Our customers cut and weld sheet-steel frames in laser cells. They need a pair of six-axis robot arms, each carrying a fibre laser head.

The short arm serves tables 900 mm high that stand in front of it. The long arm stands in a narrow gap between fixtures. It must also reach work behind itself by folding over its own shoulder, and its power and signal leads must be out of the spatter.

The nozzle has to follow uneven sheet. With the controller off, one person must be able to free any single joint, and the arm must still know its position afterwards.

The cells are indoors, at 10 to 40 °C. Each arm has its own cabinet, which supplies six motor outputs and 24 V. The laser's fibre ends in a QBH plug. Nitrogen comes at 10 bar and cooling water at 4 bar. Tools fit ISO 9409-1-50-4-M6.

We are machine builders with a machining and fabrication shop. We have no gear grinder, and our hoist lifts 500 kg. We expect to sell 300 pairs a year.

| Target | Value |
|---|---|
| Short arm, reach from turning axis to wrist | at least 1,400 mm |
| Short arm, load at the flange | 10 kg |
| Long arm, reach to the flange | at least 1,800 mm |
| Long arm, load at the flange | 20 kg, at reduced speed |
| Long arm, elbow fold each way from straight | at least 130° |
| Long arm, foot on the floor | within 500 × 400 mm |
| Speed, first three axes / last three | at least 120 / 250 °/s |
| Return to a taught point | within 0.2 mm |
| Nozzle height following | at least 25 mm, at 150 mm/s |
| Heaviest single lift | 500 kg |
| Works cost of a pair, without lasers and cabinets | 50,000 euros |

The designer's answer:

**Two jobs, two arms**

One arm in two lengths would save patterns, but the jobs differ. The short arm works in front of itself and has floor to spare, so price decides it. The long arm has to fold both ways on a small foot.

For the short arm I choose 705 mm from shoulder to elbow, and 755 mm forward by 135 mm up from elbow to wrist. With the elbow at its -60° end, the wrist is 1,450 mm from the shoulder. The shoulder's 100 mm offset makes that 1,550 mm. A 330 mm pedestal lifts the shoulder from 615 to 945 mm, just above the table.

The long arm has 150 + 825 + 925 + 110 = 2,010 mm to the flange.

**Keeping the elbow drive off the short arm's elbow**

I estimate 45 kg for the upper arm, 45 kg for elbow and forearm, and 10 kg for the wrist. A geared motor at the elbow would weigh about 22 kg more. The shoulder drive would then hold about 1,000 N m at full stretch, against the 960 N m that I can give it.

So the elbow's drive sits at the shoulder and works through a 240 mm crank and a parallel rod. The rod splits the load between two drives:

- Upper arm: 9.81 × (45 × 0.35 + 65 × 0.705) = 600 N m.
- Crank: 9.81 × (45 × 0.2 + 10 × 0.77 + 10 × 0.85) = 250 N m.

The same linkage can't serve the long arm. The rod's lever shrinks with the cosine of the elbow angle and vanishes at 90°, far short of the fold asked for.

**A gearbox we can cut ourselves**

Bought hollow reducers would suit the short arm too, but the price aim rules out three more large ones. Instead, axes 1 to 3 share one design of flat spur gearbox: 140/11 × 120/12 = 127 to 1. An 8 N m motor gives 8 × 127 × 0.95 = 965 N m, which I rate at 960.

Without a gear grinder, a fully hardened 300 mm wheel would stay distorted. The output wheel is therefore forged in 42CrMo4, hobbed, and hardened only at its teeth. The lay shaft's bearings sit in eccentric sleeves, which are turned from outside to set the backlash with the box shut. Opposed tapered roller bearings, preloaded over shims, leave no play in the bearings.

**A spring for the long arm's shoulder**

The stretched long arm with 20 kg asks about 1,320 N m, an estimate to be tested. The 121:1 reducer is rated at 980 N m. A larger one would widen the column, so a spring in the upper arm pulls on a pin 55 mm from the shoulder axis.

The wire is 14 mm, on a 74 mm mean diameter with 17 coils: 78,500 × 14⁴ / (8 × 74³ × 17) = 54.7 N/mm. Straight on its seat, it would be compressed by 114 mm with the arm level and relieve the drive of 340 N m. That would leave about 980 N m against 975 N m rated. So a 20 mm spacer lies under it and adds 20 × 54.7 × 0.055 = 60 N m. The spring is then compressed by 134 mm, pulls 7.3 kN and relieves the drive of 400 N m, which leaves about 920 N m.

Axes 1 to 4 use bought cycloidal reducers with bores of 44 and 56 mm. The harness runs through all four. Each motor stands beside the bore, inside the casting, which keeps the foot to 444 × 336 mm.

**Two wrists on the same reducers**

Both wrists end in the same two 50:1 strain wave reducers, so only a fiftieth of the play before them reaches the tool.

On the short arm, three motors stand behind the elbow. Their 9.6 kg balances a little of the forearm, and two concentric shafts of 20 and 10 mm lead forward. On the long arm such shafts would turn in the middle of the bore that the harness needs. Its motors lie across the forearm behind the wrist and drive toothed belts.

**Torque, axis by axis**

- Short, axis 1: arm and load alone have about 105 kg m² at full stretch, so the 2,000 N m peak gives at most 19 rad/s².
- Short, axes 2 and 3: 600 and 250 N m, against 960 each.
- Short, axes 4 and 5: 10 kg centred 100 mm ahead of the flange asks 18 N m, against 90 and 45.
- Long, axis 1: arm and load alone have about 210 kg m², so the 1,300 N m peak gives at most 6 rad/s².
- Long, axis 2: about 920 N m against 975.
- Long, axis 3: about 390 N m against 490.
- Long, axes 4 and 5: 20 kg centred 100 mm ahead asks 41 N m, against 110 and 47.
- Axis 6 on both: the 6 kg head, centred about 0.14 m off the axis, asks 8 N m against 15.

**Following the sheet with the head alone**

Moving a whole arm to correct a few millimetres would be slow. Each head rides on its own ball-screw slide with 30 mm of travel. A 4 mm lead at 3,000 rpm, or 2 mm at 6,000 rpm, gives 200 mm/s. A capacitive sensor in the nozzle measures the gap.

The head leans 45° to the flange, which puts the nozzle's tip only 11 mm off axis 6. Turning that axis hardly moves the tip.

**Castings, sheet and bar at 300 pairs**

At 300 a year, die-casting tools of this size wouldn't pay, and welded boxes would cost labour on every arm. The large links are sand cast, with machining stock on the seats only.

The short arm's frame, upper arm and rod are ductile iron, because its drives have torque to spare. The long arm's moving links are aluminium A356, because its shoulder has none; its column stays in iron. Most slide and head parts are milled or turned from aluminium. The pedestal is a spun 3 mm skirt over laser-cut ribs, ring and deck.

Motors, bearings, reducers, rails, ball screws, bevel gears and optics are bought.

**Leads, brakes and position**

Each arm has a power and a signal socket at its foot. A board there reads six resolvers and counts turns on a battery while the supply is off. Beside it, a selector and a button release one brake at a time from a 24 V inlet. A freed shoulder or elbow would drop, so the 24 V come from a battery box with a second plug. That one takes the place of the cabinet's cable in the power socket and shorts the windings of all six motors. A switch in it keeps the battery off until it is in. How slowly the arm then sinks, and how hard a joint is to push, has to be tested.

Fibre, gas, water and slide leads run outside, in clips, so that they can be changed without opening the arm. On the long arm the slide and sensor leads leave their conduit at the head, in the spatter, so glass-fibre sleeves cover them up to their plugs.

**Building and servicing**

The pedestal is anchored through its open deck before the base goes on. The axis 1 gearbox is built into the frame, followed by upper arm and crank, shoulder gearboxes, elbow and rod. The wrists, slides and heads are built on the bench.

On the long arm, each reducer's case is screwed to one link, then its carrier is bolted from inside the neighbouring one. Covers open to the motors in shoulder and elbow; that of axis 1 goes in from below, and the last two come out with the wrist. The laser's cover glass slides out in a drawer on two screws.

**Check against the brief**

- Short reach: met, 1,550 mm at most. With the elbow kept 20° off its end for the fibre's sake, and the wrist 250 mm above the table, about 1,470 mm remain.
- 10 kg: met on estimated link masses; the first castings must be weighed.
- Long reach: met, 2,010 mm.
- 20 kg: to be tested. With a load centred 100 mm ahead of the flange, axis 2 holds about 940 N m at full stretch, against 975. Weighing the links must show that the spring's 20 mm spacer is enough, and a fatigue sum that the spring stands it.
- Elbow fold: met at the joint, 150° each way. The outside fibre still has to be tested there, and the limits set for its sake must leave 130°.
- Foot: met, 444 × 336 mm, and about 350 mm wide over the brake knob.
- Speed: met by gearing, at least 150 °/s on the first three axes and 315 °/s on the last three. Full load on the long arm is slower.
- Return within 0.2 mm: to be tested. Tooth play on the short arm's axis 1 alone gives about 0.16 mm at the flange. With the wrist bent 90°, axis 4 adds about 0.10 mm at the nozzle, so the sum misses 0.2 mm unless each point is approached from one side. Programs must do so, or the teeth be set closer.
- Height following: met, 30 mm at 200 mm/s.
- Lift: met, 386 kg for the short arm with its head, by the mass budget; the pedestal is lifted separately.
- Cost: not costed; a priced parts list is needed before release. The shared spur gearbox, sand castings and common wrist reducers serve it.
- Freeing a joint: to be tested, and with it the count of turns afterwards.
- Leads out of the spatter: met for the long arm's six motors, whose leads run inside it. Those of slide and sensor run outside; the buyer has still to say whether conduit and sleeves will do.
- 10 to 40 °C: not shown. The heat of the motors shut inside the long arm has to be worked out for 40 °C.

Some limits remain. Near the ends of axes 3, 4 and 6, and at the back end of the short arm's axis 2, the fibre bends to little more than half its rated radius, so programs keep clear. A fibre that breaks under power can burn someone, so the controllers hold the axes within set limits and cut the laser beyond them. The angles must come from a bending test of the fibre. The short arm's head meets pedestal or floor from about 85° forward on axis 2. Its stops on axes 2 and 3 bear the drive's peak torque, but catching a run at full speed is missed. So it is on axis 1, where ½ × 105 × 2.62² = 360 J meet a buffer for 150 J. The long arm's stops have yet to be checked for it. Buffers that absorb such a run have to be worked out from each arm's energy; that may cost some travel.

Not yet in the model that follows:

- Holding up its release: buffers for the short arm's stops on axes 1 to 3, and the battery box with its shorting plug.

design.py (build123d, millimetres) builds the pieces and their assembly, and ends with product, the parts list, where each made piece names the folder of its shop programs. Its other words: bodies: what moves as one, the first standing still; joins: how the copies of a body hold; joints: a tree, each at 0 in the pose drawn; stops: copies that meet at the end of a range; loops: pins that close a linkage; couples: gears, screws, belts and cables; followers: pushed along until they touch; springs: their two ends; order: each copy with the way it comes from, and how far; show: about six seconds of the product at work; stands: false if it is held, hung or bolted down; mounted: what a wall, door or bench holds; yearly: how many are made in a year; spec: the ratings, loads, sizes and flows of such a product; drives: what moves each axis; tools: tool points with their payload; harnesses: wires and cables with their ends, holds and runs, cut to length; tolerances: datums, sizes and fits that matter, by piece. Part 1 of 6:

FILE: design.py
"""Two six-axis laser robots: Orange, with a parallel rod, on a pedestal, and Yellow, closed, on a column."""

import math
from collections import defaultdict, namedtuple
from functools import cache

from build123d import *


# ---------------------------------------------------------------- notation for sizes

Cut = namedtuple("Cut", "kind at out d depth core lead fine run", defaults=[0, 0, 0, None])  # fine: the pitch of a fine thread; run: from a slot's middle to the centre of one end
Tie = namedtuple("Tie", "at way side")  # a tongue on a cast bar: its root, the way that it and the harness run, the side on which that lies
Gear = namedtuple("Gear", "module teeth shift play", defaults=[0, 0.03])  # play: mm off each tooth
Key = namedtuple("Key", "wide high long floor top")  # DIN 6885 A; the radii of the keyseat's floor and the keyway's top
Eccentric = namedtuple("Eccentric", "bearing outside floor throw")  # a bearing's sleeve, which turns in its seat to set a mesh's backlash
Bearing = namedtuple("Bearing", "kind bore outside width grams")
Motor = namedtuple("Motor", "square length flange pilot circle screw shaft reach")
Reducer = namedtuple("Reducer", "flange circle screw body carrier length hollow offset bolts bolt motor")
Stop = namedtuple("Stop", "reducer swing r tooth pad room beyond")  # a dog's angle; its tooth's radius; tooth and pad, wide and long; the room the pad bulges into; its angle past the range
Dog = namedtuple("Dog", "swing sense r foot long root")  # its pad's angle from the arm, the way that it looks (1: forward) and its radius; the radius and length of the dog's foot; the y that it grows from

PITCH = {3: 0.5, 4: 0.7, 5: 0.8, 6: 1, 8: 1.25, 10: 1.5, 12: 1.75, 16: 2, 20: 1.5, 25: 1.5, 32: 1, 36: 1.5}
CLEAR = {3: 3.4, 4: 4.5, 5: 5.5, 6: 6.6, 8: 9, 10: 11, 12: 13.5, 16: 18, 20: 22}
HEAD = {3: 5.5, 4: 7, 5: 8.5, 6: 10, 8: 13, 10: 16, 12: 18}
SINK = {3: 6.2, 4: 8, 5: 9.5, 6: 11, 8: 15, 10: 18, 12: 20}
CENTRE = [(0, 0)]
RING_PRESS = {15: 0.01, 17: 0.01, 19: 0.008, 26: 0.01, 30: 0.012, 37: 0.012, 40: 0.012, 42: 0.012, 52: 0.015, 110: 0.012}  # by outside diameter; ball bearings have C3 clearance, and keep some
LEAD_IN, PORT_PITCH, NILOS_THICK = 0.6, 1.5, 0.3
FACED, SEAT_ROOM = ("back face", "spot face"), 6  # the room that is kept free over a faced seat
SHIM = 0.5  # shims are chosen at assembly to preload each pair of tapered or angular-contact bearings, and to set the mitre gears


def polar(r, angle, about=(0, 0)):
    return about[0] + r * math.cos(math.radians(angle)), about[1] + r * math.sin(math.radians(angle))


def circle_of(d, count, first=0, about=(0, 0)):
    return [polar(d / 2, first + 360 * k / count, about) for k in range(count)]


def corners(a, b, about=(0, 0)):
    return [(about[0] + i * a, about[1] + j * b) for i, j in ((1, 1), (-1, 1), (-1, -1), (1, -1))]


def paired(points):
    """The points, and their mirror images across the first axis."""
    return [*points, *((a, -b) for a, b in points[::-1] if b)]


def normal(way):
    if isinstance(way, Plane):
        return way.z_dir
    return Vector(*(float(way[0] + "1") * (k == way[1]) for k in "XYZ"))


def spot(way, level, p=(0, 0)):
    """A point on the face that looks along way ("+Y", or a Plane); p holds its other two coordinates."""
    if isinstance(way, Plane):
        return way.from_local_coords((*p, level))
    return Vector({"X": (level, *p), "Y": (p[0], level, p[1]), "Z": (*p, level)}[way[-1]])


def on(way, level=0, p=(0, 0)):
    across = way.x_dir if isinstance(way, Plane) else (0, 1, 0) if way[1] == "X" else (1, 0, 0)
    return Location(Plane(spot(way, level, p), across, normal(way)))


def cuts_of(kind):
    return lambda way, level, points, d, depth, core=0: [Cut(kind, spot(way, level, p), normal(way), d, depth, core) for p in points]


drilled, tapped, threaded, reamed, sunk, countersunk, seat, bored, spigot = map(cuts_of, ("drill", "tap", "tap through", "ream", "sink", "countersink", "seat", "bore", "spigot"))


def piloted(way, level, points, d, depth):
    """Seats with a lead-in chamfer."""
    return [cut._replace(lead=LEAD_IN) for cut in seat(way, level, points, d, depth)]


def housed(way, level, points, d, depth, press=0):
    """Seats that grip a bearing's outer ring."""
    return piloted(way, level, points, d - (press or RING_PRESS.get(d, 0.03)), depth)


def dowelled(way, level, pair, d, depth, travel=0.5):
    """A reamed hole for the first of two dowels, and for the second a slot that points at it, so their distance is free."""
    hole, other = reamed(way, level, pair, d, depth)
    return [hole, other._replace(kind="slot", run=(hole.at - other.at).normalized() * travel)]


def port(way, level, points, depth):
    """M16 x 1.5, for a screw plug DIN 908 or a coupling."""
    return [cut._replace(fine=PORT_PITCH) for cut in threaded(way, level, points, 16, depth)]


def pitch_of(cut):
    return cut.fine or PITCH[cut.d]


def zero_mark(way, level, p):
    """Two of these line up at an axis's zero, where its turn counter is set"""
    return reamed(way, level, [p], 3, 2)


def counterbored(way, top, head, bottom, points, screw):
    """Holes for cap screws; long ones are drilled from both sides."""
    d, long = CLEAR[screw], abs(head - bottom)
    holes = drilled(way, head, points, d, long if long < 9.5 * d else long / 2)
    behind = [c._replace(at=c.at - c.out * long, out=-c.out) for c in holes if c.depth < long]
    return sunk(way, top, points, SINK[screw], abs(top - head)) + holes + behind


def faced(kind, way, level, points, wide, corner=0):
    """Flat seats on an inner cast face, round or square with round corners: cast as pads, and machined back to the face."""
    return [Cut(kind, spot(way, level, p) + normal(way) * SEAT_ROOM, normal(way), wide, SEAT_ROOM, corner) for p in points]


def cross_hole(z, through, pin):
    return reamed("+X", through / 2, [(0, z)], pin, through)


def outward(angle):
    """The plane through Z that looks out at an angle; its second coordinate is z."""
    return Plane.YZ.rotated((0, 0, angle))


def tip(gear):
    return gear.module * (gear.teeth + 2 + 2 * gear.shift)


def apart(a, b):
    return a.module * (a.teeth + b.teeth) / 2


class Round(namedtuple("Round", "start outer inner edge", defaults=[(), 0.5])):
    """A turned shape from z = start. outer, inner: steps (diameter, up to z) or tapers (diameter, diameter, up to z). edge: the chamfer."""

    def side(self, steps):
        z, points = self.start, []
        for *d, to in steps:
            points += [(d[0] / 2, z), (d[-1] / 2, to)]
            z = to
        return [p for k, p in enumerate(points) if not k or p != points[k - 1]]

    def section(self):
        rim = self.side(self.outer) + self.side(self.inner or [(0, self.outer[-1][-1])])[::-1]
        points = []
        for a, b, c in zip(rim[-1:] + rim, rim, rim[1:] + rim[:1]):
            u, v = Vector(b) - Vector(a), Vector(c) - Vector(b)
            if self.edge and b[0] > 3.5 and u.normalized().cross(v.normalized()).Z > 0.999 and min(u.length, v.length) > 2.2 * self.edge:
                points += [tuple(Vector(b) + w.normalized() * self.edge)[:2] for w in (-u, v)]
            else:
                points.append(b)
        return points


# ---------------------------------------------------------------- axes and pose

O_HEADING, Y_HEADING = -122, -156
Y_STAND = (1550, -900)
O_POSE = (-8, -3, 39, 0, 18, 0)
Y_POSE = (18, -15, 27, 16, 37, -30)
HEAD_ASIDE = {"orange": -90, "yellow": 90}  # axis 6 turns the laser head aside before the hand or the forearm folds back
O_RANGE = ((-180, 180), (-100, 110), (-60, 65), (-200, 200), (-120, 120), (-400, 400))
Y_RANGE = ((-160, 160), (-137.5, 137.5), (-240, 60), (-270, 270), (-105, 120), (-270, 270))  # axis 3: 150 each way from the stretched arm
O_HEIGHT, O_OFFSET, O_UPPER, O_RISE, O_FORE, O_HAND, CRANK = 615, 100, 705, 135, 755, 85, 240
Y_HEIGHT, Y_OFFSET, Y_UPPER, Y_FORE, Y_HAND = 550, 150, 825, 925, 110

# ---------------------------------------------------------------- bought units

BEARINGS = {
    "32924": Bearing("tapered roller bearing", 120, 165, 29, 1750),
    "32006": Bearing("tapered roller bearing", 30, 55, 17, 170),
    "32004": Bearing("tapered roller bearing", 20, 42, 15, 100),
    "3205": Bearing("sealed double-row ball bearing", 25, 52, 20.6, 180),
    "3203": Bearing("sealed double-row ball bearing", 17, 40, 17.5, 96),
    "3200": Bearing("sealed double-row ball bearing", 10, 30, 14, 50),
    "30_6": Bearing("sealed double-row ball bearing", 6, 17, 9, 10),
    "6916": Bearing("sealed ball bearing", 80, 110, 16, 400),
    "71916": Bearing("sealed angular-contact ball bearing", 80, 110, 16, 380),
    "6905": Bearing("sealed ball bearing", 25, 42, 9, 45),
    "6904": Bearing("sealed ball bearing", 20, 37, 9, 38),
    "6800": Bearing("ball bearing", 10, 19, 5, 5),
    "6000": Bearing("ball bearing", 10, 26, 8, 19),
    "6700": Bearing("ball bearing", 10, 15, 4, 2),
}
MAIN_MOTOR = Motor(110, 190, 12, 95, 130, 8, 19, 44)
WRIST_MOTOR = Motor(70, 140, 10, 60, 75, 5, 14, 40)
LARGE_MOTOR = Motor(100, 190, 12, 95, 115, 8, 19, 45)
LONG_MOTOR = LARGE_MOTOR._replace(length=220)
SMALL_MOTOR = Motor(60, 120, 8, 50, 70, 4, 11, 26)
SLIDE_MOTOR = Motor(60, 105, 8, 50, 70, 4, 10, 16)
SLIM_MOTOR = Motor(40, 100, 4, 30, 46, 3, 8, 20)
LARGE_REDUCER = Reducer(270, 248, 10, 226, 196, 76, 56, 80, 160, 12, LARGE_MOTOR)
ELBOW_REDUCER = Reducer(226, 210, 8, 194, 178, 64, 44, 75, 148, 12, LARGE_MOTOR)
SMALL_REDUCER = Reducer(186, 170, 8, 154, 138, 52, 44, 55, 110, 8, SMALL_MOTOR)
REDUCER_FLANGE = (16, 36)  # from the carrier's face
SEAM_GAP = 1.5
# Backlash is set with the gearbox shut. A lay sleeve is turned from outside by its slotted stub, and locked by the stub's nut: half a turn gives 0.15.
# The roll sleeve is rocked and locked by two set screws on its flat: 12 degrees each way give 0.12.
LAY_SLEEVE, ROLL_SLEEVE = Eccentric("32004", 52, 5, 0.1), Eccentric("6000", 36, 8, 0.4)
SLEEVE_PLAY, SLEEVE_SEAL, SLEEVE_SEAL_HIGH, SLEEVE_FLAT, SLEEVE_FLAT_END = 0.02, 46, 1.5, 12, -1
STUB_D, STUB_LONG, STUB_RELIEF, STUB_SLOT, STUB_WALL, NUT_ROOM = 12, 11.5, 3, (3, 2.5), 5, 28
TIE_BAR_D, TONGUE_D, TONGUE_LONG = 13, 9, 22


def motor_holes(motor, about=(0, 0)):
    return circle_of(motor.circle, 4, 45, about)


def sleeve_shape(sleeve):
    b, outside, back = BEARINGS[sleeve.bearing], sleeve.outside - SLEEVE_PLAY, -sleeve.floor
    inner = [(0, -1), (b.outside - 6, 0), (b.outside - 2, b.width)]
    if sleeve == ROLL_SLEEVE:
        return Round(back, [(outside, b.width)], inner)
    return Round(back - STUB_LONG, [(STUB_D, back - STUB_RELIEF), (9.4, back), (SLEEVE_SEAL, back + SLEEVE_SEAL_HIGH), (outside, b.width)], inner)


def sleeve_cuts(sleeve):
    b = BEARINGS[sleeve.bearing]
    return housed("+Z", b.width, [(0, -sleeve.throw)], b.outside, b.width)


def lay_seat(way, mouth, floor, points):
    return piloted(way, mouth, points, LAY_SLEEVE.outside, abs(floor - mouth)) + drilled(way, floor, points, 12.5, STUB_WALL)


# ---------------------------------------------------------------- pedestal and connector plate

PEDESTAL_FOOT, PEDESTAL_TOP, PEDESTAL_HIGH = 1100, 930, 330
SKIRT_WALL, DECK_THICK, RING_THICK, RIB_THICK = 3, 20, 10, 8
DECK_D, DECK_HOLE, RING_D, RING_HOLE = 740, 520, 1088.5, 370
RIB_ANGLES, RING_WINDOWS, SPOKE_WIDE = range(30, 360, 60), (540, 960), 40
ANCHORS = [polar(225, a + 10) for a in RIB_ANGLES]  # M20, tightened through the deck's opening before the base goes on
RIB, RIB_WINDOW = [(190, 0), (543, 0), (466.3, 297), (265, 297), (265, 120), (190, 40)], [(320, 55), (475, 55), (426, 242), (320, 242)]
FOOT_BOLTS = [(322, 0), (-172, 262), (-172, -262)]
SKIRT_EARTH = (-425, -130)
SKIRT_CUTS = drilled("+Z", PEDESTAL_HIGH, FOOT_BOLTS, 18, SKIRT_WALL) + threaded("+Z", PEDESTAL_HIGH, [SKIRT_EARTH], 4, SKIRT_WALL)
DECK_CUTS = threaded("+Z", DECK_THICK, FOOT_BOLTS, 16, DECK_THICK)

PLATE, PLATE_THICK, PLATE_WINDOW = (180, 140), 4, (152, 116)
PLATE_SCREWS = corners(83, 58)
POWER_AT, POWER_HOLE, SIGNAL_AT, SIGNAL_HOLE = (-22, -34), (66, 35), (52, -34), 16.2
POWER_SCREWS = corners(41.5, 16, POWER_AT)  # heavy-duty bulkhead housing, size 10 B
SIGNAL_SCREWS, EARTH_SCREWS = corners(10, 10, SIGNAL_AT), [(32, -52), (70, -52)]
BOARD, BOARD_AT, BOARD_THICK, STANDOFF = (140, 60), (0, 25), 1.6, 8
BOARD_HOLES = [(x, y) for x in (-65, 0, 65) for y in (-25, 25)]
BOARD_SOCKETS = [(x, y) for y in (21, -21) for x in (-24, 9, 36)] + [(-50, -21)]  # pin 1 of six resolver sockets and the controller's
CELL_AT = 27
CELL_HOLES = [(CELL_AT + x, 0) for x in (10.4, 27.4)]  # for the CR123A holder
BOARD_POSTS = [(x + BOARD_AT[0], y + BOARD_AT[1]) for x, y in BOARD_HOLES]
PLATE_CUTS = threaded("+Z", PLATE_THICK, POWER_SCREWS + EARTH_SCREWS, 4, PLATE_THICK) + threaded("+Z", PLATE_THICK, SIGNAL_SCREWS + BOARD_POSTS, 3, PLATE_THICK)

# Beside it, the brake release: a selector, a push button and a 24 V inlet, each in a panel hole 16 with a flat
BRAKE_PLATE, BRAKE_WINDOW, BRAKE_SCREWS = (72, 140), (46, 116), corners(30, 58)
SELECTOR_AT, BUTTON_AT, INLET_AT = (0, 34), (0, -8), (0, -40)
PANEL_HOLE, PANEL_FLAT, PANEL_PITCH, PANEL_NUT, SELECTOR_DEEP, SELECTOR_TOP, BUTTON_DEEP, INLET_DEEP = 16, 7.2, 1, (19, 3), 30, 19, 22, 14

# ---------------------------------------------------------------- Orange: main gearbox; levels count from the robot's middle

MAIN_PINION, LAY_GEAR = Gear(1, 11, 0.4, 0.01), Gear(1, 140, -0.4, 0.01)  # the motor floats in its seat, and is pushed into mesh before its screws are tightened
# The big wheel is hobbed from tempered steel and only its flanks are heated to harden them, so it stays round; without a gear grinder
LAY_PINION, MAIN_GEAR = Gear(2.5, 12, 0.4, 0.005), Gear(2.5, 120, -0.4, 0.005)  # as set by the lay shaft's two eccentric sleeves
LAY_AT = apart(MAIN_GEAR, LAY_PINION)
MOTOR_AT, MOTOR_SEAT = LAY_AT + apart(LAY_GEAR, MAIN_PINION), MAIN_MOTOR.pilot + 0.6
LAY_SEAT, LAY_BOSS, LAY_CROWN = [(LAY_AT, LAY_SLEEVE.throw)], 70, 234
HUB_FACE, CHEEK_IN, CUP_IN, LAY_IN, PAN_TOP, CHEEK_OUT, WHEEL_TOP, CUP_OUT, LAY_OUT, MOTOR_FACE, COVER_TOP = 100, 105, 113, 125, 142, 178, 204, 207, 213, 222, 227
LAY_FLOOR_IN, LAY_FLOOR_OUT = LAY_IN - LAY_SLEEVE.floor, LAY_OUT + LAY_SLEEVE.floor + SHIM
NUT_FACE_IN, NUT_FACE_OUT = LAY_FLOOR_IN - STUB_WALL, LAY_FLOOR_OUT + STUB_WALL
CASE_R, LOBE_R, CASE_WALL, MOTOR_SWING = 190, 88, 14, 24
AXIS_1_SWING = 152  # the motor of axis 1 stands behind the left cheek, clear of the parallel rod
CASE_SCREWS, CASE_DOWELS = paired([(308, 0), (190, 97), (110, 135), *(polar(170, a) for a in (80, 120, 160))]), paired([polar(170, 100)])
HUB_SCREWS, HUB_PILOT, HUB_BORE, HUB_SCREW_SEAT = circle_of(90, 8, 22.5), 68, 50, 190
HUB_SEAL, BASE_SEAL, SEAL_WIDE = (120, 140), (130, 150), 7.5
OIL_PLUGS, PLUG_FACE = paired([polar(122, 100)]), 215
FILL_AT, DRAIN_AT = (125, 0), (220, 0)  # the oil plugs of axis 1
AXIS_1_LIFT = 65  # the gearbox's levels, above the base's foot
GREASED_LIFT = AXIS_1_LIFT + NILOS_THICK  # its upper lay bearing stands above the oil, and is packed with grease over a Nilos ring
OUTPUT_WHEEL = Round(96, [(HUB_PILOT - 0.04, HUB_FACE), (120.02, PAN_TOP + SHIM), (134, 144), (tip(MAIN_GEAR), 176), (134, CHEEK_OUT - SHIM), (120.02, WHEEL_TOP)], [(HUB_BORE, WHEEL_TOP)], 0.6)
WHEEL_WEB = [(70, 177), (75, 166), (130, 166), (135, 177)]
CAP_SCREWS, CAP_SCREW_SEAT, CAP_TOP = circle_of(90, 8), 212.5, 221
OUTPUT_WHEEL_CUTS = counterbored("+Z", WHEEL_TOP, HUB_SCREW_SEAT, HUB_FACE, HUB_SCREWS, 12) + tapped("+Z", WHEEL_TOP, CAP_SCREWS, 8, 14)
# The bearings of axis 1 stand back to back: two rings hold the cups apart, and the hub cap draws the cones down on the hub ring.
HUB_RING = Round(HUB_FACE, [(BASE_SEAL[0], CUP_IN)], [(120, CUP_IN)], 1)
HUB_CAP = Round(WHEEL_TOP + SHIM, [(119.96, CUP_OUT), (BASE_SEAL[0], CAP_TOP)], [(56, CAP_TOP)], 0.8)
HUB_CAP_CUTS = counterbored("+Z", CAP_TOP, CAP_SCREW_SEAT, HUB_CAP.start, CAP_SCREWS, 8)
CUP_RING, CUP_RING_THICK, CUP_RING_SCREWS = (202, 152), 8, circle_of(182, 8, 22.5)
CUP_RING_CUTS = countersunk("+Z", CUP_RING_THICK, CUP_RING_SCREWS, 6.6, CUP_RING_THICK, 13.5)
CABLE_GUIDE = Round(CUP_OUT, [(56.1, CAP_TOP), (70, 226)], [(HUB_BORE, 226)], 1)
LAY_SHAFT = Round(LAY_IN, [(19.99, 140), (25, 143), (tip(LAY_PINION), 177), (24.05, 198), (20.01, LAY_OUT)])  # it slides into its inner cone, which the preload holds
LAY_WHEEL = Round(177, [(44, 179), (tip(LAY_GEAR), 195), (44, 197)], [(24, 197)])  # shrunk on: the fit alone bears the peak torque
LAY_KEY, LAY_KEY_AT = Key(8, 7, 18, 8, 15.3), 187.5


def hub_face(way, level):
    """What an output wheel is bolted to."""
    return seat(way, level, CENTRE, HUB_PILOT, 5) + tapped(way, level, HUB_SCREWS, 12, 23)


def on_cheek(points):
    """Points of a shoulder gearbox, as x and z of the frame."""
    return [polar(math.hypot(u, v), math.degrees(math.atan2(v, u)) - 90 - MOTOR_SWING, (O_OFFSET, O_HEIGHT)) for u, v in points]


def on_deck(points):
    """Points of the gearbox of axis 1, as x and y of the frame."""
    return [polar(math.hypot(u, v), math.degrees(math.atan2(v, u)) + AXIS_1_SWING) for u, v in points]


COVER_SCREW_SEAT, COVER_BOSS_TOP, HOT_PRESS = 188, 203, 0.09  # the cups stay tight when the aluminium is warm
GEAR_COVER_CUTS = [
    *housed("-Z", 181, CENTRE, 165, CUP_OUT - 181, HOT_PRESS), *lay_seat("-Z", 198, LAY_FLOOR_OUT, LAY_SEAT), *sunk("+Z", LAY_CROWN, LAY_SEAT, NUT_ROOM, LAY_CROWN - NUT_FACE_OUT), *dowelled("-Z", CHEEK_OUT, CASE_DOWELS, 8.02, 11),
    *seat("+Z", MOTOR_FACE, [(MOTOR_AT, 0)], MOTOR_SEAT, 4), *seat("+Z", MOTOR_FACE - 4, [(MOTOR_AT, 0)], 30, 21),
    *tapped("+Z", MOTOR_FACE, motor_holes(MAIN_MOTOR, (MOTOR_AT, 0)), 8, 15),
    *sunk("+Z", MOTOR_FACE, CASE_SCREWS, 24, MOTOR_FACE - COVER_SCREW_SEAT), *drilled("+Z", COVER_SCREW_SEAT, CASE_SCREWS, 9, COVER_SCREW_SEAT - CHEEK_OUT),
    *sunk("+Z", PLUG_FACE + 3, OIL_PLUGS, 24, 3), *port("+Z", PLUG_FACE, OIL_PLUGS, 18)]
PAN_FLANGE, STOP_LUG, STOP_LUG_WIDE = 127, [(174, 85), (210, 85), (210, 106), (200, 134), (150, 134), (150, 106), (166, 104)], 24
GEAR_PAN_CUTS = [
    *housed("+Z", PAN_TOP, CENTRE, 165, PAN_TOP - CUP_IN), *piloted("+Z", CUP_IN, CENTRE, BASE_SEAL[1], 9), *tapped("+Z", PAN_TOP, CUP_RING_SCREWS, 6, 14),
    *lay_seat("+Z", PAN_TOP, LAY_FLOOR_IN, LAY_SEAT), *drilled("+Z", PAN_TOP, CASE_SCREWS, 9, PAN_TOP - PAN_FLANGE), *dowelled("+Z", PAN_TOP, CASE_DOWELS, 8.02, PAN_TOP - PAN_FLANGE + 1),
    *port("+Z", PAN_TOP, [DRAIN_AT], PAN_TOP - PAN_FLANGE), *zero_mark(outward(-AXIS_1_SWING), STOP_LUG[1][0], (0, 92))]

# ---------------------------------------------------------------- Orange: base, frame, upper arm, crank and rod

BASE_SECTION = [(0, 0), (302, 0), (297, 116), (168, 136), (160, 162), (66, 162), (66, 165), (0, 165)]
BASE_ROOM = [(0, -1), (284, -1), (284, 14), (290, 22), (287, 107), (158, 127), (151, 151), (68, 151), (64, 128), (35, 128), (28, 133), (HUB_BORE / 2, 145), (0, 145)]  # the harness enters the hub through a bell mouth
BASE_BACK, BASE_WING, BASE_FOOT, BASE_WALL = -378, 232, 28, 10
BASE_BOX = [(-185, 0), (-185, 128), (-255, 174), (BASE_BACK, 174), (BASE_BACK, 0)]
WING = [(-120, 0), (-120, 112), (-215, 180), (-300, 180), (BASE_BACK + 6, 100), (BASE_BACK + 6, 0)]
BASE_PLATE_AT = Plane((BASE_BACK, 0, 90), (0, -1, 0), (-1, 0, 0))
BASE_BRAKE_AT = BASE_PLATE_AT.shift_origin((BASE_BACK, 145, 90))
BASE_TIE = Tie((-215, 18, 70), (1, 0, 0), (0, -1, 0))
BASE_PLUGS, BASE_PLUG_FACE = [(-20, 236), (-20, -236)], 130
BASE_RIB, BASE_RIB_SWING = [(160, 132), (160, 147), (256, 130), (268, 118), (250, 118)], 118
# The stop of axis 1: the pan's lug pushes a peg on a long foot along a covered channel, until it meets a buffer 2 degrees past the range
PEG_AT, PEG_TRAVEL, PEG_FLOOR, PEG_PAD, KEEPER, KEEPER_THICK = (-203, 0), 31, 105, 139, (70, 286), 8
PEG_SLOT, PEG_PLAY, PEG_D, PEG_FOOT, PEG_TOP = 36, 0.1, 24, 90, 168
PEG_BUFFER, BUFFER_STROKE = (30, 55, 26), 22  # 92 Shore A: 150 J at 16 kN; the channel then confines it
CHANNEL_END, PEG_SHOULDER = PEG_FOOT / 2 + PEG_TRAVEL + PEG_BUFFER[1], PEG_PAD - 2 * PEG_PLAY
KEEPER_SCREWS = [p for y in (20, 60, 125) for p in corners(26, y, PEG_AT)]
KEEPER_CUTS = countersunk("+Z", KEEPER_THICK, KEEPER_SCREWS, 6.6, KEEPER_THICK, 13.5)
BASE_CUTS = [*hub_face("+Z", HUB_FACE + AXIS_1_LIFT), *sunk("+Z", BASE_FOOT + 3, FOOT_BOLTS, 32, 3), *drilled("+Z", BASE_FOOT, FOOT_BOLTS, 18, BASE_FOOT),
             *threaded(BASE_PLATE_AT, 0, PLATE_SCREWS, 5, BASE_WALL), *threaded(BASE_BRAKE_AT, 0, BRAKE_SCREWS, 5, BASE_WALL),
             *drilled("+Z", BASE_PLUG_FACE, BASE_PLUGS, 24, 20), *tapped("+Z", PEG_PAD, KEEPER_SCREWS, 6, 14), *zero_mark("+Z", 130, (210, 0))]

FRAME_ROWS = [(207, -120, 194, 189, 2.6), (222, -126, 203, 195, 2.7), (250, -126, 207, 196, 3), (280, -120, 208, 188, 3.5), (320, -106, 211, 176, 4), (400, -74, 225, 172, 4.5), (480, -42, 243, 171, 4.5),
              (570, -6, 263, 170, 4.5)]  # z, back, front, half width, fullness
FRAME_ROOM = [(277, -88, 192, 170, 3.5), (320, -60, 197, 162, 4), (400, -20, 211, 158, 4.5), (500, 10, 232, 156, 4.5)]
FRAME_BOTTOM, FRAME_DECK, FRAME_PAD = PAN_TOP + AXIS_1_LIFT, 277, MOTOR_FACE + AXIS_1_LIFT
DECK_LOBES, DECK_EDGE, FEET_GAP = [(0, 0, 188), (MOTOR_AT, 0, 94)], 16, 106
FRAME_MOUTH = paired([(600, FEET_GAP), (380, FEET_GAP), (335, 94)])  # z, y; the crank swings over its sill
SIGHT_AT, SIGHT_FACE, LEVEL_AT, LEVEL_FACE = (-70, 242), 209, (50, 261), -199  # a blind plug on the left; on the right, oil spills at 254: lay wheel, pinion and upper main bearing dip 10
EAR_LUG, EAR_SCREWS, LUG_IN, LUG_CLIP, LUG_CLIP_SWING = (58, 100), [(132, 818), (158, 818)], 119, (71, 818), 20
EAR, EAR_EYE, EAR_THICK = [(119, 807), (171, 807), (190, 836), (248, 900), (186, 900), (122, 838)], [(170, 850), (185, 850), (220, 888), (198, 888)], 8
DECK_TIES = [Tie((-100, s * 70, 320), (-0.2, s, 0), (-1, -0.2 * s, 0)) for s in (1, -1)]
FRAME_TIE = Tie((-62, -54, 425), (0.4, 0, 1), (1, 0, -0.4))
DECK_MOTOR, UPPER_CUP = on_deck([(MOTOR_AT, 0)]), CHEEK_OUT + AXIS_1_LIFT
FRAME_CUTS = [
    *seat("-Z", UPPER_CUP - 2, CENTRE, CUP_RING[0] + 2, 2), *housed("-Z", UPPER_CUP, CENTRE, 165, CUP_OUT - CHEEK_OUT), *piloted("-Z", CUP_OUT + AXIS_1_LIFT, CENTRE, BASE_SEAL[1], 14),
    *lay_seat("-Z", 264, LAY_FLOOR_OUT + GREASED_LIFT, on_deck(LAY_SEAT)), *sunk("+Z", LAY_CROWN + GREASED_LIFT, on_deck(LAY_SEAT), NUT_ROOM, LAY_CROWN - NUT_FACE_OUT), *tapped("-Z", UPPER_CUP, on_deck(CUP_RING_SCREWS), 6, 14),
    *port("+Z", FRAME_DECK, [FILL_AT], 14), *reamed("+Y", SIGHT_FACE, [SIGHT_AT], 24, 14), *port("-Y", LEVEL_FACE, [LEVEL_AT], 34),
    *seat("+Z", FRAME_PAD, DECK_MOTOR, MOTOR_SEAT, 4), *seat("+Z", FRAME_PAD - 4, DECK_MOTOR, 30, 21), *tapped("+Z", FRAME_PAD, on_deck(motor_holes(MAIN_MOTOR, (MOTOR_AT, 0))), 8, 15),
    *tapped("-Z", FRAME_BOTTOM, on_deck(CASE_SCREWS), 8, 18), *reamed("-Z", FRAME_BOTTOM, on_deck(CASE_DOWELS), 8, 10), *tapped("-Y", LUG_IN, [LUG_CLIP], 8, 10), *zero_mark("+Z", 832, (EAR_LUG[1] - 6, -145))]
for way, s in (("+Y", 1), ("-Y", -1)):
    FRAME_CUTS += [
        *housed(way, s * (PAN_TOP - 1), on_cheek(CENTRE), 165, PAN_TOP - 1 - CUP_IN), *seat(way, s * CUP_IN, on_cheek(CENTRE), 150, 0.5), *piloted(way, s * (CHEEK_IN + SEAL_WIDE), on_cheek(CENTRE), HUB_SEAL[1], 9),
        *lay_seat(way, s * (PAN_TOP - 2), s * LAY_FLOOR_IN, on_cheek([(u, -s * v) for u, v in LAY_SEAT])), *reamed(way, s * CHEEK_OUT, on_cheek(CASE_DOWELS), 8, 10),
        *tapped(way, s * CHEEK_OUT, on_cheek(CASE_SCREWS), 8, 18), *tapped("+X", EAR_LUG[1], [(s * y, z) for y, z in EAR_SCREWS], 8, 15)]

ARM_HUB, ARM_LEFT, ARM_EYE, ARM_EYE_FACE, ARM_WALL = 230, 55, 100, 57, 7
ARM_ROWS = [(40, -57, 99, 67), (200, -60, 96, 68), (560, -66, 78, 68), (590, -66, 80, 68), (602, -65, 62, 58), (655, -47, 54, 54), (O_UPPER, -46, 46, 54)]  # z, back, front, half width
BUFFER = (55, 55, 18)
BUFFERS = [(118, (-70, 0)), (65, (0, 630))]
# The stops of axis 2: past each end of the range a pad of 92 Shore A, on a dog of the arm, meets a lug on the right cheek; one pair passes outside the other
ARM_PAD, ARM_PAD_SINK, ARM_PAD_SCREW_SEAT, OVERRUN = (26, 44, 8), 17, 5.1, 1
ARM_PAD_CUTS = countersunk("+Z", ARM_PAD[2], CENTRE, CLEAR[5], ARM_PAD[2], ARM_PAD_SINK)
DOG_FACE, LUG_FACE, LUG_ROOT, LUG_LONG, BLOCK_TAPER = -97, -71, -125, 40, 10
ARM_DOGS = [Dog(198, 1, 141, 100, 40, LUG_FACE), Dog(-17, -1, 189, 167, 60, -56)]
DOG_SEATS = [Plane(Rot(0, dog.swing, 0) * on("+X" if dog.sense > 0 else "-X", -dog.sense * ARM_PAD[2], ((DOG_FACE + LUG_FACE) / 2, dog.r))) for dog in ARM_DOGS]
ROD_STOP, ROD_STOP_RIB = Plane((-72, 0, 495), (0, 0, 1), (-1, 0, 0)), (34, 92, 15)  # a third pad, on a rib across the arm's back, meets the rod's eye past the lower end of axis 3
ARM_BOSSES, ARM_BOSS_FACE, ARM_LIP = [(-25, 390), (-25, 480)], 73, (574, 586)
HUB_TIE = Tie((2, -42, -20), (0.4, 0, 1), (-1, 0, 0.4))
ARM_CUTS = [*hub_face("-Y", -HUB_FACE), *housed("+Y", ARM_LEFT, CENTRE, 110, 16), *housed("+Y", ARM_EYE_FACE, [(0, O_UPPER)], 55, 17), *housed("-Y", -ARM_EYE_FACE, [(0, O_UPPER)], 55, 17),
            *(cut for x, p in BUFFERS for cut in tapped("+X", x, [p], 8, 14)), *tapped("+Y", ARM_BOSS_FACE, ARM_BOSSES, 6, 7), *tapped("-Y", -ARM_BOSS_FACE, ARM_BOSSES, 6, 7),
            *(cut for face in DOG_SEATS for cut in tapped(face, 0, CENTRE, 5, 12)), *threaded(ROD_STOP, 0, CENTRE, 5, ROD_STOP_RIB[2]),
            *zero_mark("-Y", -68, (-6, 230)), *zero_mark("-Y", -68, (0, 580))]
CRANK_END, CRANK_WEB, ROD_BOSS = 39, 74, 18
CRANK_CUTS = [*hub_face("+Y", HUB_FACE), *spigot("-Y", CRANK_END, CENTRE, 100, 16, 80.01), *seat("-Y", ROD_BOSS, [(-CRANK, 0)], 25, 30), *counterbored("+Y", 97, 68, 48, [(-CRANK, 0)], 10)]
ROD_EYE, ROD_WIDE = 72, 30
ROD_ROWS = [(24, 40, 26), (60, 34, 30), (130, 30, 62), (352, 30, 72), (575, 30, 62), (645, 34, 30), (681, 40, 26)]  # z, deep, wide
ROD_CUTS = housed("-Y", -ROD_WIDE / 2, [(0, 0), (0, O_UPPER)], 52, 25.3)
ROD_PIN = Round(-18, [(58, -15.4), (32, -10.3), (25.01, 10.3), (24.97, 46)])
ROD_PIN_CUTS = tapped("+Z", 46, CENTRE, 10, 22)
ROD_SPACER = Round(10.3, [(32, 15.4), (58, ROD_BOSS)], [(25.2, ROD_BOSS)], 0.3)

# ---------------------------------------------------------------- Orange: elbow and forearm

FORK_IN, FORK_OUT = 60, 108
JOURNAL = Round(41, [(30.02, ARM_EYE_FACE + NILOS_THICK), (38, 59), (49.97, 104), (47, 109), (50, 121)], [(12.5, 121)])
TIE_ROD, TIE_ROD_THREAD = (12, 0, -139, 139), 27
ELBOW_CAP = Round(FORK_OUT + 0.5, [(90, 118), (90, 82, 125)], [(70.1, 122), (26, 125)])
CAP_LOCK = (0, 113.5)
ELBOW_CAP_CUTS = threaded("+X", 45, [CAP_LOCK], 5, 11)
OUTER_PINION, OUTER_GEAR, INNER_PINION, INNER_GEAR = Gear(1, 56), Gear(1, 65), Gear(1, 55), Gear(1, 60)
WRIST_PINION, ROLL_GEAR = Gear(1, 11, 0.4, 0.02), Gear(1, 77, -0.4, 0.02)
ROLL_PINION, SPINDLE_GEAR = Gear(1.5, 12, 0.4, 0.005), Gear(1.5, 90, -0.4, 0.005)  # as set by the roll shaft's eccentric sleeve
TUBE_AT = (0, O_RISE)
ROLL_MOTOR_OFF = 66
ROLL_LAY_ANGLE = math.degrees(math.acos((apart(ROLL_PINION, SPINDLE_GEAR) ** 2 + ROLL_MOTOR_OFF**2 - apart(WRIST_PINION, ROLL_GEAR) ** 2) / (2 * apart(ROLL_PINION, SPINDLE_GEAR) * ROLL_MOTOR_OFF)))
ROLL_LAY_AT = polar(apart(ROLL_PINION, SPINDLE_GEAR), ROLL_LAY_ANGLE, TUBE_AT)
ROLL_SEAT, ROLL_FLOOR = polar(ROLL_SLEEVE.throw, ROLL_LAY_ANGLE + 90, ROLL_LAY_AT), -70
ROLL_SET, ROLL_SET_FACE, ROLL_SET_SCREWS = Plane((ROLL_FLOOR + 4.5, *ROLL_SEAT), (1, 0, 0), (0, *polar(1, ROLL_LAY_ANGLE))), 62, [(0, -7), (0, 7)]
WRIST_MOTORS_AT = [polar(ROLL_MOTOR_OFF, 0, TUBE_AT), polar(apart(OUTER_PINION, OUTER_GEAR), 129, TUBE_AT), polar(apart(INNER_PINION, INNER_GEAR), -129, TUBE_AT)]
GEAR_CASE_LOBES = [(66, 127, 54), (62, 179, 54), (-44, 187, 46), (-44, 83, 46)]  # y, z, radius
GEAR_CASE_DRUM = [*GEAR_CASE_LOBES[:2], (12, 172, 90), *GEAR_CASE_LOBES[2:]]  # its crown follows the dome's rim
GEAR_CASE_SCREWS, GEAR_CASE_DOWELS = [(-79, 135), (12, 222), (56, 77), (108, 113)], [(30, 222), (78, 86)]
ELBOW_BACK, ELBOW_FLOOR, ELBOW_NOSE, ELBOW_BARREL = -105, -78, 174, 160
CASE_FLOOR, CASE_BACK = -176, -191
SPINDLE_WHEEL_ROOM = 143
CASE_PLUGS, CASE_PLUG_FACE, TAIL_NEEDLES = [(-130, 180), (-130, 90)], -96, 10  # the inner shaft's tail floats in a needle bearing
CASE_CLIP, LEAD_CONDUIT, CASE_CLIP_HIGH = Plane((-172, 16, 52), (1, 0, 0), (0, *polar(1, -72))), (16, 21.2), 18  # the conduit's bore and outside
ELBOW_CHEEK = [(96, 92), (34, -46), (-40, -50), (-100, -20), (-100, 60), (-40, 110)]
DOME_ROWS = [(-90, -96, 123, 48, 265), (-60, -96, 122, 50, 264), (-20, -95, 117, 53, 259), (30, -92, 107, 55, 248), (80, -87, 95, 55, 234), (125, -82, 84, 55, 221), (156, -80, 80, 55, 215)]  # x, y from and to, z from and to
DOME_WALL, DOME_ROOM = 9, (-66, 110)
RIDGE_ROWS = [(-90, -40, 60, 269), (-30, -40, 58, 267), (30, -38, 52, 260), (80, -32, 40, 250), (104, -24, 28, 236), (122, -14, 16, 217)]  # x, y from and to, top
ELBOW_PAD, SHELF = 256, [(60, 128), (255, 150), (255, 196), (60, 176)]
ELBOW_RIM, RIM_LOBES, RIDGE_RECESS, ELBOW_STUD, ELBOW_STUD_FACE = -87, [(14, 158, 116), (-44, 83, 53)], (-68, 34, -8, 26), (10, 170), 114
HOLDER_AT, HOLDER_SWING, STUD_SWING = (72, 4), 15, -55
# The forearm's bearings stand back to back, and the spindle wheel preloads them over a shim; their seats still grip at 80 degrees C
REAR_BEARING, FRONT_BEARING, FOREARM_PRESS, SPINDLE_SEAL, SPINDLE_SEAL_AT = -76, 134, 0.07, (79.9, 100), -52
ELBOW_TIE = Tie((-88, -18, 14), (0, 0, -1), (-1, 0, 0))
ELBOW_CUTS = [
    *seat("+X", ELBOW_NOSE, [TUBE_AT], 134, 24), *housed("+X", 150, [TUBE_AT], 110, 16, FOREARM_PRESS), *housed("-X", ELBOW_FLOOR, [TUBE_AT], 110, 18, FOREARM_PRESS), *piloted("-X", SPINDLE_SEAL_AT - 8, [TUBE_AT], SPINDLE_SEAL[1], 8),
    *piloted("-X", ELBOW_FLOOR, [ROLL_SEAT], ROLL_SLEEVE.outside, ROLL_FLOOR + ROLL_SLEEVE.floor - ELBOW_FLOOR), *drilled(ROLL_SET, ROLL_SET_FACE, ROLL_SET_SCREWS, 6.2, 32), *threaded(ROLL_SET, ROLL_SET_FACE - 32, ROLL_SET_SCREWS, 6, 15.5),
    *tapped("-X", ELBOW_BACK, GEAR_CASE_SCREWS, 6, 15), *reamed("-X", ELBOW_BACK, GEAR_CASE_DOWELS, 6, 9),
    *seat("+Y", FORK_OUT, CENTRE, 50, 49), *seat("-Y", -FORK_OUT, CENTRE, 50, 49), *zero_mark("-Z", -50.2, (0, -92)), *zero_mark("+Z", O_RISE + ELBOW_BARREL / 2 + 3, (164, 0)),
    *reamed("-Y", ROD_BOSS, [(-CRANK, 0)], 25, 30), *counterbored("+Y", 104, 68, 48, [(-CRANK, 0)], 10), *tapped("+Z", ELBOW_PAD, [HOLDER_AT], 12, 17), *tapped("+Y", ELBOW_STUD_FACE, [ELBOW_STUD], 8, 12)]
GEAR_CASE_CUTS = [
    *housed("+X", CASE_FLOOR, [TUBE_AT], 14, TAIL_NEEDLES + 1), *housed("+X", CASE_FLOOR, [ROLL_LAY_AT], 26, 8), *sunk("+X", -184, [ROLL_LAY_AT], 21, 1), *port("-Y", CASE_PLUG_FACE, CASE_PLUGS, 12),
    *piloted("-X", CASE_BACK, WRIST_MOTORS_AT[:1], WRIST_MOTOR.pilot, 3.5), *drilled("-X", CASE_BACK + 3.5, WRIST_MOTORS_AT[:1], 18, 12), *piloted("-X", CASE_BACK, WRIST_MOTORS_AT[1:], WRIST_MOTOR.pilot, 15.5),
    *counterbored("-X", CASE_BACK, -183, ELBOW_BACK, GEAR_CASE_SCREWS, 6), *reamed("+X", ELBOW_BACK, GEAR_CASE_DOWELS, 6.03, 9),
    *tapped(CASE_CLIP, 0, CENTRE, 8, 9), *threaded("-X", CASE_BACK, [p for at in WRIST_MOTORS_AT for p in motor_holes(WRIST_MOTOR, at)], 5, 15)]
MOTOR_BACK = CASE_BACK - WRIST_MOTOR.length
MOTOR_COVER_DEEP, MOTOR_COVER_WALL, MOTOR_PLATE_THICK = 52, 4, 5
MOTOR_COVER_RIM = MOTOR_BACK - MOTOR_PLATE_THICK  # a plate on the motors' tails shuts the cover; the harness comes in through a gland in it
GLAND_AT, GLAND_LONG, GLAND_BORE, PLUG_WINDOW = (22, 83), 26, 19, (26, 46)
MOTOR_COVER_LOBES = [(73, 119, 30), (73, 144, 30), (-25, 189, 30), (-45, 189, 30), (-45, 81, 30), (-20, 75, 30)]
MOTOR_TAIL_HOLE = 24
MOTOR_TAIL_CUTS = tapped("-Z", -WRIST_MOTOR.length, circle_of(2 * MOTOR_TAIL_HOLE, 2), 5, 12)
MOTOR_COVER_SCREWS, MOTOR_PLATE_SCREWS = ([(y + side * s * MOTOR_TAIL_HOLE, z) for (y, z), s in zip(WRIST_MOTORS_AT, (1, -1, -1))] for side in (1, -1))
MOTOR_PLATE_CUTS = countersunk("-Z", 0, MOTOR_PLATE_SCREWS, 5.5, MOTOR_PLATE_THICK, 11.3) + threaded("+Z", MOTOR_PLATE_THICK, [GLAND_AT], 25, MOTOR_PLATE_THICK)
MOTOR_COVER_SEAT = MOTOR_BACK - 42
MOTOR_COVER_CUTS = drilled("+X", MOTOR_COVER_RIM, MOTOR_COVER_SCREWS, 5.5, MOTOR_COVER_RIM - MOTOR_COVER_SEAT)
SPINDLE = Round(REAR_BEARING - SHIM, [(80.01, -60), (79.9, 132), (80.01, 150), (90, 160), (128, 176), (69.96, 180)], [(56, -66), (50, 180)], 0.8)
SPINDLE_SCREWS, FOREARM_SCREWS = circle_of(68, 6), circle_of(108, 8, 22.5)
SPINDLE_CUTS = tapped("-Z", SPINDLE.start, SPINDLE_SCREWS, 6, 14) + drilled("+Z", 176, FOREARM_SCREWS, 9, 16)
SPINDLE_WHEEL = Round(-100, [(tip(SPINDLE_GEAR), -82), (90, SPINDLE.start), (55.96, -70)], [(37.01, -90), (31, -70)])  # the outer shaft's rear bearing floats in it
SPINDLE_WHEEL_CUTS = drilled("-Z", -100, SPINDLE_SCREWS, 6.6, 24)
ROLL_SHAFT = Round(-184, [(10.006, CASE_FLOOR), (12.02, -152), (15, -102), (tip(ROLL_PINION), -80), (14, ELBOW_FLOOR), (9.99, ROLL_FLOOR)], edge=0.4)  # it slides into its front bearing
ROLL_WHEEL, ROLL_PIN = Round(-174, [(tip(ROLL_GEAR), -164), (22, -152)], [(12, -152)], 0.4), -158
OUTER_NOSE = SPINDLE_WHEEL.start - 1  # the outer wheel's hub keeps that bearing in its seat
OUTER_WHEEL, OUTER_PIN = Round(-150, [(tip(OUTER_GEAR), -140), (30, -128), (24, OUTER_NOSE)], [(20.02, OUTER_NOSE)], 0.4), -134
INNER_WHEEL, INNER_PIN = Round(CASE_FLOOR + 2, [(22, -162), (tip(INNER_GEAR), -152)], [(10.02, -152)], 0.4), -168
WRIST_BACK, WRIST_PILOT = -155, 70
TUBE_END = O_FORE + WRIST_BACK
TUBE_ROWS = [(176, 80), (200, 79), (260, 70), (330, 65), (420, 64)]  # along the forearm, radius
TUBE_ROOM = [(0, 175), (30, 175), (30, 200), (40, 206), (64, 208), (64, 250), (58, 330), (57, 562), (36, 572), (30, 580), (30, 601), (0, 601)]
WRIST_SCREWS, TUBE_CLIP_FACE = corners(14, 49), -63
TUBE_CLIP, TUBE_FIBRE_CLIP, TUBE_HOSE_CLIP, TUBE_CLIP_SWINGS = (0, 545), (0, 445), (0, 550), (45, 110, 60)  # two under the forearm, one on its far side
TUBE_POCKETS, TUBE_POCKET, TUBE_POCKET_FLOOR = (40, 140), (-9, 9, 566, 594), 58
FOREARM_CUTS = [*seat("-Z", 176, CENTRE, 70, 5), *tapped("-Z", 176, FOREARM_SCREWS, 8, 17), *seat("+Z", TUBE_END, CENTRE, WRIST_PILOT, 5), *tapped("+Z", TUBE_END, WRIST_SCREWS, 8, 18),
                *(cut for way, at in (("-Y", [TUBE_CLIP, TUBE_FIBRE_CLIP]), ("-X", [TUBE_HOSE_CLIP])) for cut in sunk(way, TUBE_CLIP_FACE - 1, at, 16, 1) + tapped(way, TUBE_CLIP_FACE, at, 8, 10)),
                *zero_mark("+Y", TUBE_ROWS[0][1], (0, 182))]

# ---------------------------------------------------------------- wrists

# Axes 5 and 6 end in strain wave reducers, so all gears, belts and shafts before them bear a fiftieth of the torque, and a fiftieth of their play reaches the tool.
WAVE_RATIO = 50

MITRE, MITRE_FACE, MITRE_FRONT, MITRE_BACK, MITRE_PIN, WIDE_MITRE_BACK, WIDE_MITRE_PIN, MITRE_ROOM = Gear(1.5, 22, play=0.08), 7, 12.5, 27, 22.5, 31, 25, 36
MITRE_SEAT_CUTS = cross_hole(MITRE_PIN, 12, 3)
DRUM_SIDE, FORK_GAP, POCKET_FLOOR, POCKET_D, CHEEK_SCREW_SEAT, HUB_IN, HUB_OUT = 36, 38, 48.5, 102, 52.5, 55, 65
WRIST_SHAFT, WRIST_KEY, WRIST_KEY_AT = 11, Key(4, 4, 8, 3, 7.3), 60
WRIST_SEAT = WRIST_SHAFT - 0.02  # hubs slide on over a key and are held by retaining compound, so no press force goes through a reducer or a motor
TILT_FACE, TILT_OUTPUT, TILT_PILOT, TILT_FLANGE = 24, 68, 84, 100  # the reducer of axis 5, in the left cheek
TILT_CASE_SCREWS, TILT_SCREWS, TILT_SCREW_SEAT = circle_of(92, 8, 22.5), [polar(28, a) for a in range(60, 301, 48)], -28
TILT_OUTPUT_CUTS = tapped("-Z", TILT_FACE, TILT_SCREWS, 5, 9)
TURN_D, TURN_PILOT, TURN_CASE_LONG, TURN_LONG, TURN_SPIGOT = 70, 56, 25, 30, 20  # the reducer of axis 6, on the tilt body's nose
TURN_CASE_SCREWS, TURN_SCREWS = circle_of(64, 6, 30), circle_of(42, 8, 22.5)
TURN_OUTPUT_CUTS = tapped("+Z", TURN_LONG, TURN_SCREWS, 4, 7.5)
TRUNNION_D, TRUNNION_SCREWS, CROSS_COLLAR, PILOT_END = 68, circle_of(76, 4, 45), 39.5, 37.5
CROSS_SEAT = 42.01  # the cross shaft's bearings are pressed on it, and slide into tilt body and trunnion up to their shoulders
TRUNNION = Round(PILOT_END, [(TRUNNION_D - 0.02, POCKET_FLOOR), (86, CHEEK_SCREW_SEAT)], [(CROSS_SEAT, POCKET_FLOOR), (37, CHEEK_SCREW_SEAT)])
TRUNNION_CUTS = drilled("+Z", CHEEK_SCREW_SEAT, TRUNNION_SCREWS, 4.5, CHEEK_SCREW_SEAT - POCKET_FLOOR)
CROSS_SHAFT = Round(13, [(11.98, MITRE_BACK), (25.01, DRUM_SIDE), (29, CROSS_COLLAR), (25.01, POCKET_FLOOR), (18, HUB_IN), (WRIST_SEAT, HUB_OUT)], edge=0.4)
O_DRUM, Y_DRUM = 84, 100
FLANGE_D, FLANGE_THICK, FLANGE_PILOT, FLANGE_SCREWS, FLANGE_DOWEL = 63, 10.5, 31.5, circle_of(50, 4, 45), [(0, 25)]  # ISO 9409-1-50-4-M6
TOOL_FLANGE, FLANGE_SCREW_SEAT = Round(-FLANGE_THICK - 2, [(TURN_SPIGOT - 0.02, -FLANGE_THICK), (FLANGE_D, 0)], [(0, -6), (FLANGE_PILOT, 0)]), -4.5
FLANGE_CUTS = threaded("+Z", 0, FLANGE_SCREWS, 6, FLANGE_THICK) + reamed("+Z", 0, FLANGE_DOWEL, 6, FLANGE_THICK) + counterbored("+Z", 0, FLANGE_SCREW_SEAT, -FLANGE_THICK, TURN_SCREWS, 4)
HAND_BEARING, HAND_KEY_AT = BEARINGS["3203"].width, 7


def nose_of(hand):
    return hand - FLANGE_THICK - TURN_LONG


def hand_shaft_shape(hand):
    nose = nose_of(hand)
    collar = [(21, nose - HAND_BEARING)] if nose - HAND_BEARING > MITRE_BACK else []
    return Round(13, [(11.98, MITRE_BACK), *collar, (17.01, nose), (WRIST_SEAT, nose + 13)], edge=0.4)


def tilt_body_cuts(hand, drum):
    nose = nose_of(hand)
    return [*seat("+X", nose, CENTRE, TURN_PILOT, 2.5), *housed("+X", nose - 2.5, CENTRE, 40, HAND_BEARING - 2.5), *sunk("+X", nose - HAND_BEARING, CENTRE, MITRE_ROOM, nose - HAND_BEARING), *tapped("+X", nose, TURN_CASE_SCREWS, 3, 7.5),
            *piloted("+Y", DRUM_SIDE, CENTRE, TILT_OUTPUT, DRUM_SIDE - TILT_FACE), *counterbored("-Y", -DRUM_SIDE, TILT_SCREW_SEAT, TILT_FACE, TILT_SCREWS, 5),
            *piloted("-Y", -DRUM_SIDE, CENTRE, CROSS_SEAT, DRUM_SIDE - MITRE_BACK), *sunk("-Y", -MITRE_BACK, CENTRE, MITRE_ROOM, 21), *zero_mark("+Z", drum / 2, (0, -30))]


def cheek_seats():
    thick = POCKET_FLOOR - FORK_GAP
    return [*piloted("+Y", POCKET_FLOOR, CENTRE, TILT_PILOT, thick + 0.5), *threaded("+Y", POCKET_FLOOR, TILT_CASE_SCREWS, 4, thick),
            *piloted("-Y", -POCKET_FLOOR, CENTRE, TRUNNION_D, thick + 0.5), *threaded("-Y", -POCKET_FLOOR, TRUNNION_SCREWS, 4, thick)]


CHEEK_GEAR, IDLER_GEAR, TILT_PINION, TURN_PINION = Gear(1.5, 48), Gear(1.5, 32), Gear(1.5, 38), Gear(1.5, 48)
IDLER_AT = -apart(CHEEK_GEAR, IDLER_GEAR)
TILT_APEX, TURN_APEX, TIP_BEARING, TIP_WALL = IDLER_AT - apart(IDLER_GEAR, TILT_PINION), -apart(CHEEK_GEAR, TURN_PINION), -56, -59.5
OUTER_SHAFT, INNER_SHAFT = (20, 12, -150, O_FORE + TILT_APEX - 19.5), (10, 0, CASE_FLOOR - TAIL_NEEDLES, O_FORE + TIP_BEARING + 4)  # outside, bore, from, to
STEADY = Round(220, [(11.7, 240)], [(9.92, 240)], 0.3)  # it keeps the inner shaft from whirling in the outer one
OUTER_WHEEL_CUTS = reamed("+X", 15, [(0, OUTER_PIN)], 3, 8) + reamed("-X", -15, [(0, OUTER_PIN)], 3, 8)
OUTER_SHAFT_CUTS = cross_hole(OUTER_PIN, 20, 3) + cross_hole(O_FORE + TILT_APEX - WIDE_MITRE_PIN, 20, 3)
OUTER_SHAFT_CUTS += reamed("-Z", OUTER_SHAFT[2], CENTRE, 14, 13) + reamed("+Z", OUTER_SHAFT[3], CENTRE, 14, 23)  # the needle bearings' seats
INNER_SHAFT_CUTS = cross_hole(INNER_PIN, 10, 3) + cross_hole(O_FORE + TURN_APEX - MITRE_PIN, 10, 3)
# Both long shafts are located in the wrist housing, and float at the elbow. From the cap to the tip: shim, bearing, wide mitre, thrust bearing, spacer, shim, narrow mitre, shim, spacer, bearing.
WIDE_BEARING, THRUST_AT, THRUST_WIDE, WRIST_SPIGOT = TILT_APEX - WIDE_MITRE_BACK - BEARINGS["6904"].width, TILT_APEX - MITRE_FRONT, 5.5, WRIST_BACK - 4
BEARING_CAP, BEARING_CAP_SCREWS = Round(WRIST_SPIGOT - 4, [(57, WRIST_SPIGOT), (36.95, WIDE_BEARING - SHIM)], [(30, WIDE_BEARING - SHIM)]), circle_of(48, 3, 90)
BEARING_CAP_CUTS = drilled("-Z", BEARING_CAP.start, BEARING_CAP_SCREWS, CLEAR[4], 4)
MITRE_SHIMS = TURN_APEX - MITRE_BACK - SHIM, TURN_APEX - MITRE_FRONT
MITRE_SPACER = Round(THRUST_AT + THRUST_WIDE, [(16, MITRE_SHIMS[0])], [(10.1, MITRE_SHIMS[0])], 0.3)
TIP_SPACER = Round(MITRE_SHIMS[1] + SHIM, [(14, TIP_WALL - 2), (11.8, TIP_BEARING)], [(10.1, TIP_BEARING)], 0.2)
GEAR_IN, GEAR_OUT, WRIST_SIDE, SIDE_SCREW_SEAT, SIDE_COVER_TOP = 57, 63, 64, 67, 72
WRIST_LOBES, WRIST_RIM = [(0, 0, 59), (TILT_APEX, 0, 40)], 8
THROAT = paired([(70, 80), (-90, 80), (-62, 32), (-44.5, 4)])
SIDE_SCREWS = paired([polar(55, 35), polar(55, 100), (-65, 44.6), polar(36, 130, (TILT_APEX, 0))])
WRIST_SCREW_SEAT = -140
# The mitres push the two pinions outward: a keeper between gear and bearing holds each outer ring in its seat
PINION_KEEPER, PINION_KEEPER_THICK, PINION_KEEPER_EAR, PINION_KEEPER_SCREWS = (46, 34), 3, 5, paired([(35, -25)])
TILT_KEEPER, TURN_KEEPER = Plane((TILT_APEX, POCKET_FLOOR, 0), (1, 0, 0), (0, 1, 0)), Plane((TURN_APEX, -POCKET_FLOOR, 0), (-1, 0, 0), (0, -1, 0))
WRIST_CUTS = [
    *cheek_seats(), *housed("+Y", POCKET_FLOOR, [(TILT_APEX, 0)], 40, 17.5), *seat("+Y", 31, [(TILT_APEX, 0)], MITRE_ROOM, 12), *housed("-Y", -POCKET_FLOOR, [(TURN_APEX, 0)], 40, 17.5), *seat("-Y", -31, [(TURN_APEX, 0)], MITRE_ROOM, 22),
    *spigot("-X", WRIST_SPIGOT, CENTRE, 132, 4, WRIST_PILOT - 0.04), *housed("-X", WRIST_SPIGOT, CENTRE, 37, 27), *tapped("-X", WRIST_SPIGOT, BEARING_CAP_SCREWS, 4, 10),
    *bored("-X", TIP_WALL, CENTRE, 15 - RING_PRESS[15], 7.5), *sunk("-X", TIP_WALL + 7.5, CENTRE, 14, 1.5), *reamed("+Y", POCKET_FLOOR, [(IDLER_AT, 0)], 12, 15),
    *tapped(TILT_KEEPER, 0, PINION_KEEPER_SCREWS, 4, 10), *tapped(TURN_KEEPER, 0, PINION_KEEPER_SCREWS, 4, 10),
    *tapped("+Y", WRIST_SIDE, SIDE_SCREWS, 3, 8), *tapped("-Y", -WRIST_SIDE, SIDE_SCREWS, 3, 8), *counterbored("+X", WRIST_SCREW_SEAT + 2, WRIST_SCREW_SEAT, WRIST_BACK, WRIST_SCREWS, 8), *zero_mark("+Z", WRIST_LOBES[0][2], (0, -43))]
SIDE_PLUG_D = 40
SIDE_COVER_CUTS = counterbored("+Z", SIDE_COVER_TOP, SIDE_SCREW_SEAT, WRIST_SIDE, SIDE_SCREWS, 3) + seat("-Z", WRIST_SIDE, CENTRE, SIDE_PLUG_D, 8.5)
CHEEK_WHEEL = Round(HUB_IN, [(20, GEAR_IN), (tip(CHEEK_GEAR), GEAR_OUT), (20, HUB_OUT)], [(WRIST_SHAFT, HUB_OUT)], 0.4)
TILT_SHAFT, TURN_SHAFT = (Round(13, [(11.98, MITRE_BACK), (17.01, POCKET_FLOOR), (22, GEAR_IN), (tip(g), GEAR_OUT)], edge=0.4) for g in (TILT_PINION, TURN_PINION))
IDLER = Round(GEAR_IN, [(tip(IDLER_GEAR), GEAR_OUT)], [(19 - RING_PRESS[19], 62), (16.5, GEAR_OUT)], 0.4)
IDLER_STUD = Round(35, [(12.02, POCKET_FLOOR), (14, GEAR_IN), (10.006, 62)], edge=0.4)

# Yellow's two wrist motors lie across the forearm, one over the other; each drives a toothed belt in one cheek, and slides in its bracket to tension it.
BELT_PITCH, BELT_LONG, BELT_THICK, BELT_IN, BELT_OUT, LARGE_PULLEY, SMALL_PULLEY = 3, 450, 1.3, 58, 67, 38, 30
BELT_SPAN, BELT_RISE = (BELT_LONG - BELT_PITCH * (LARGE_PULLEY + SMALL_PULLEY) / 2) / 2, 31
BELT_SWING = 180 - math.degrees(math.asin(BELT_RISE / BELT_SPAN))
BELT_MOTOR_AT, BELT_MOTOR_FACE, TENSION_TRAVEL = polar(BELT_SPAN, BELT_SWING), 49.5, 2.5
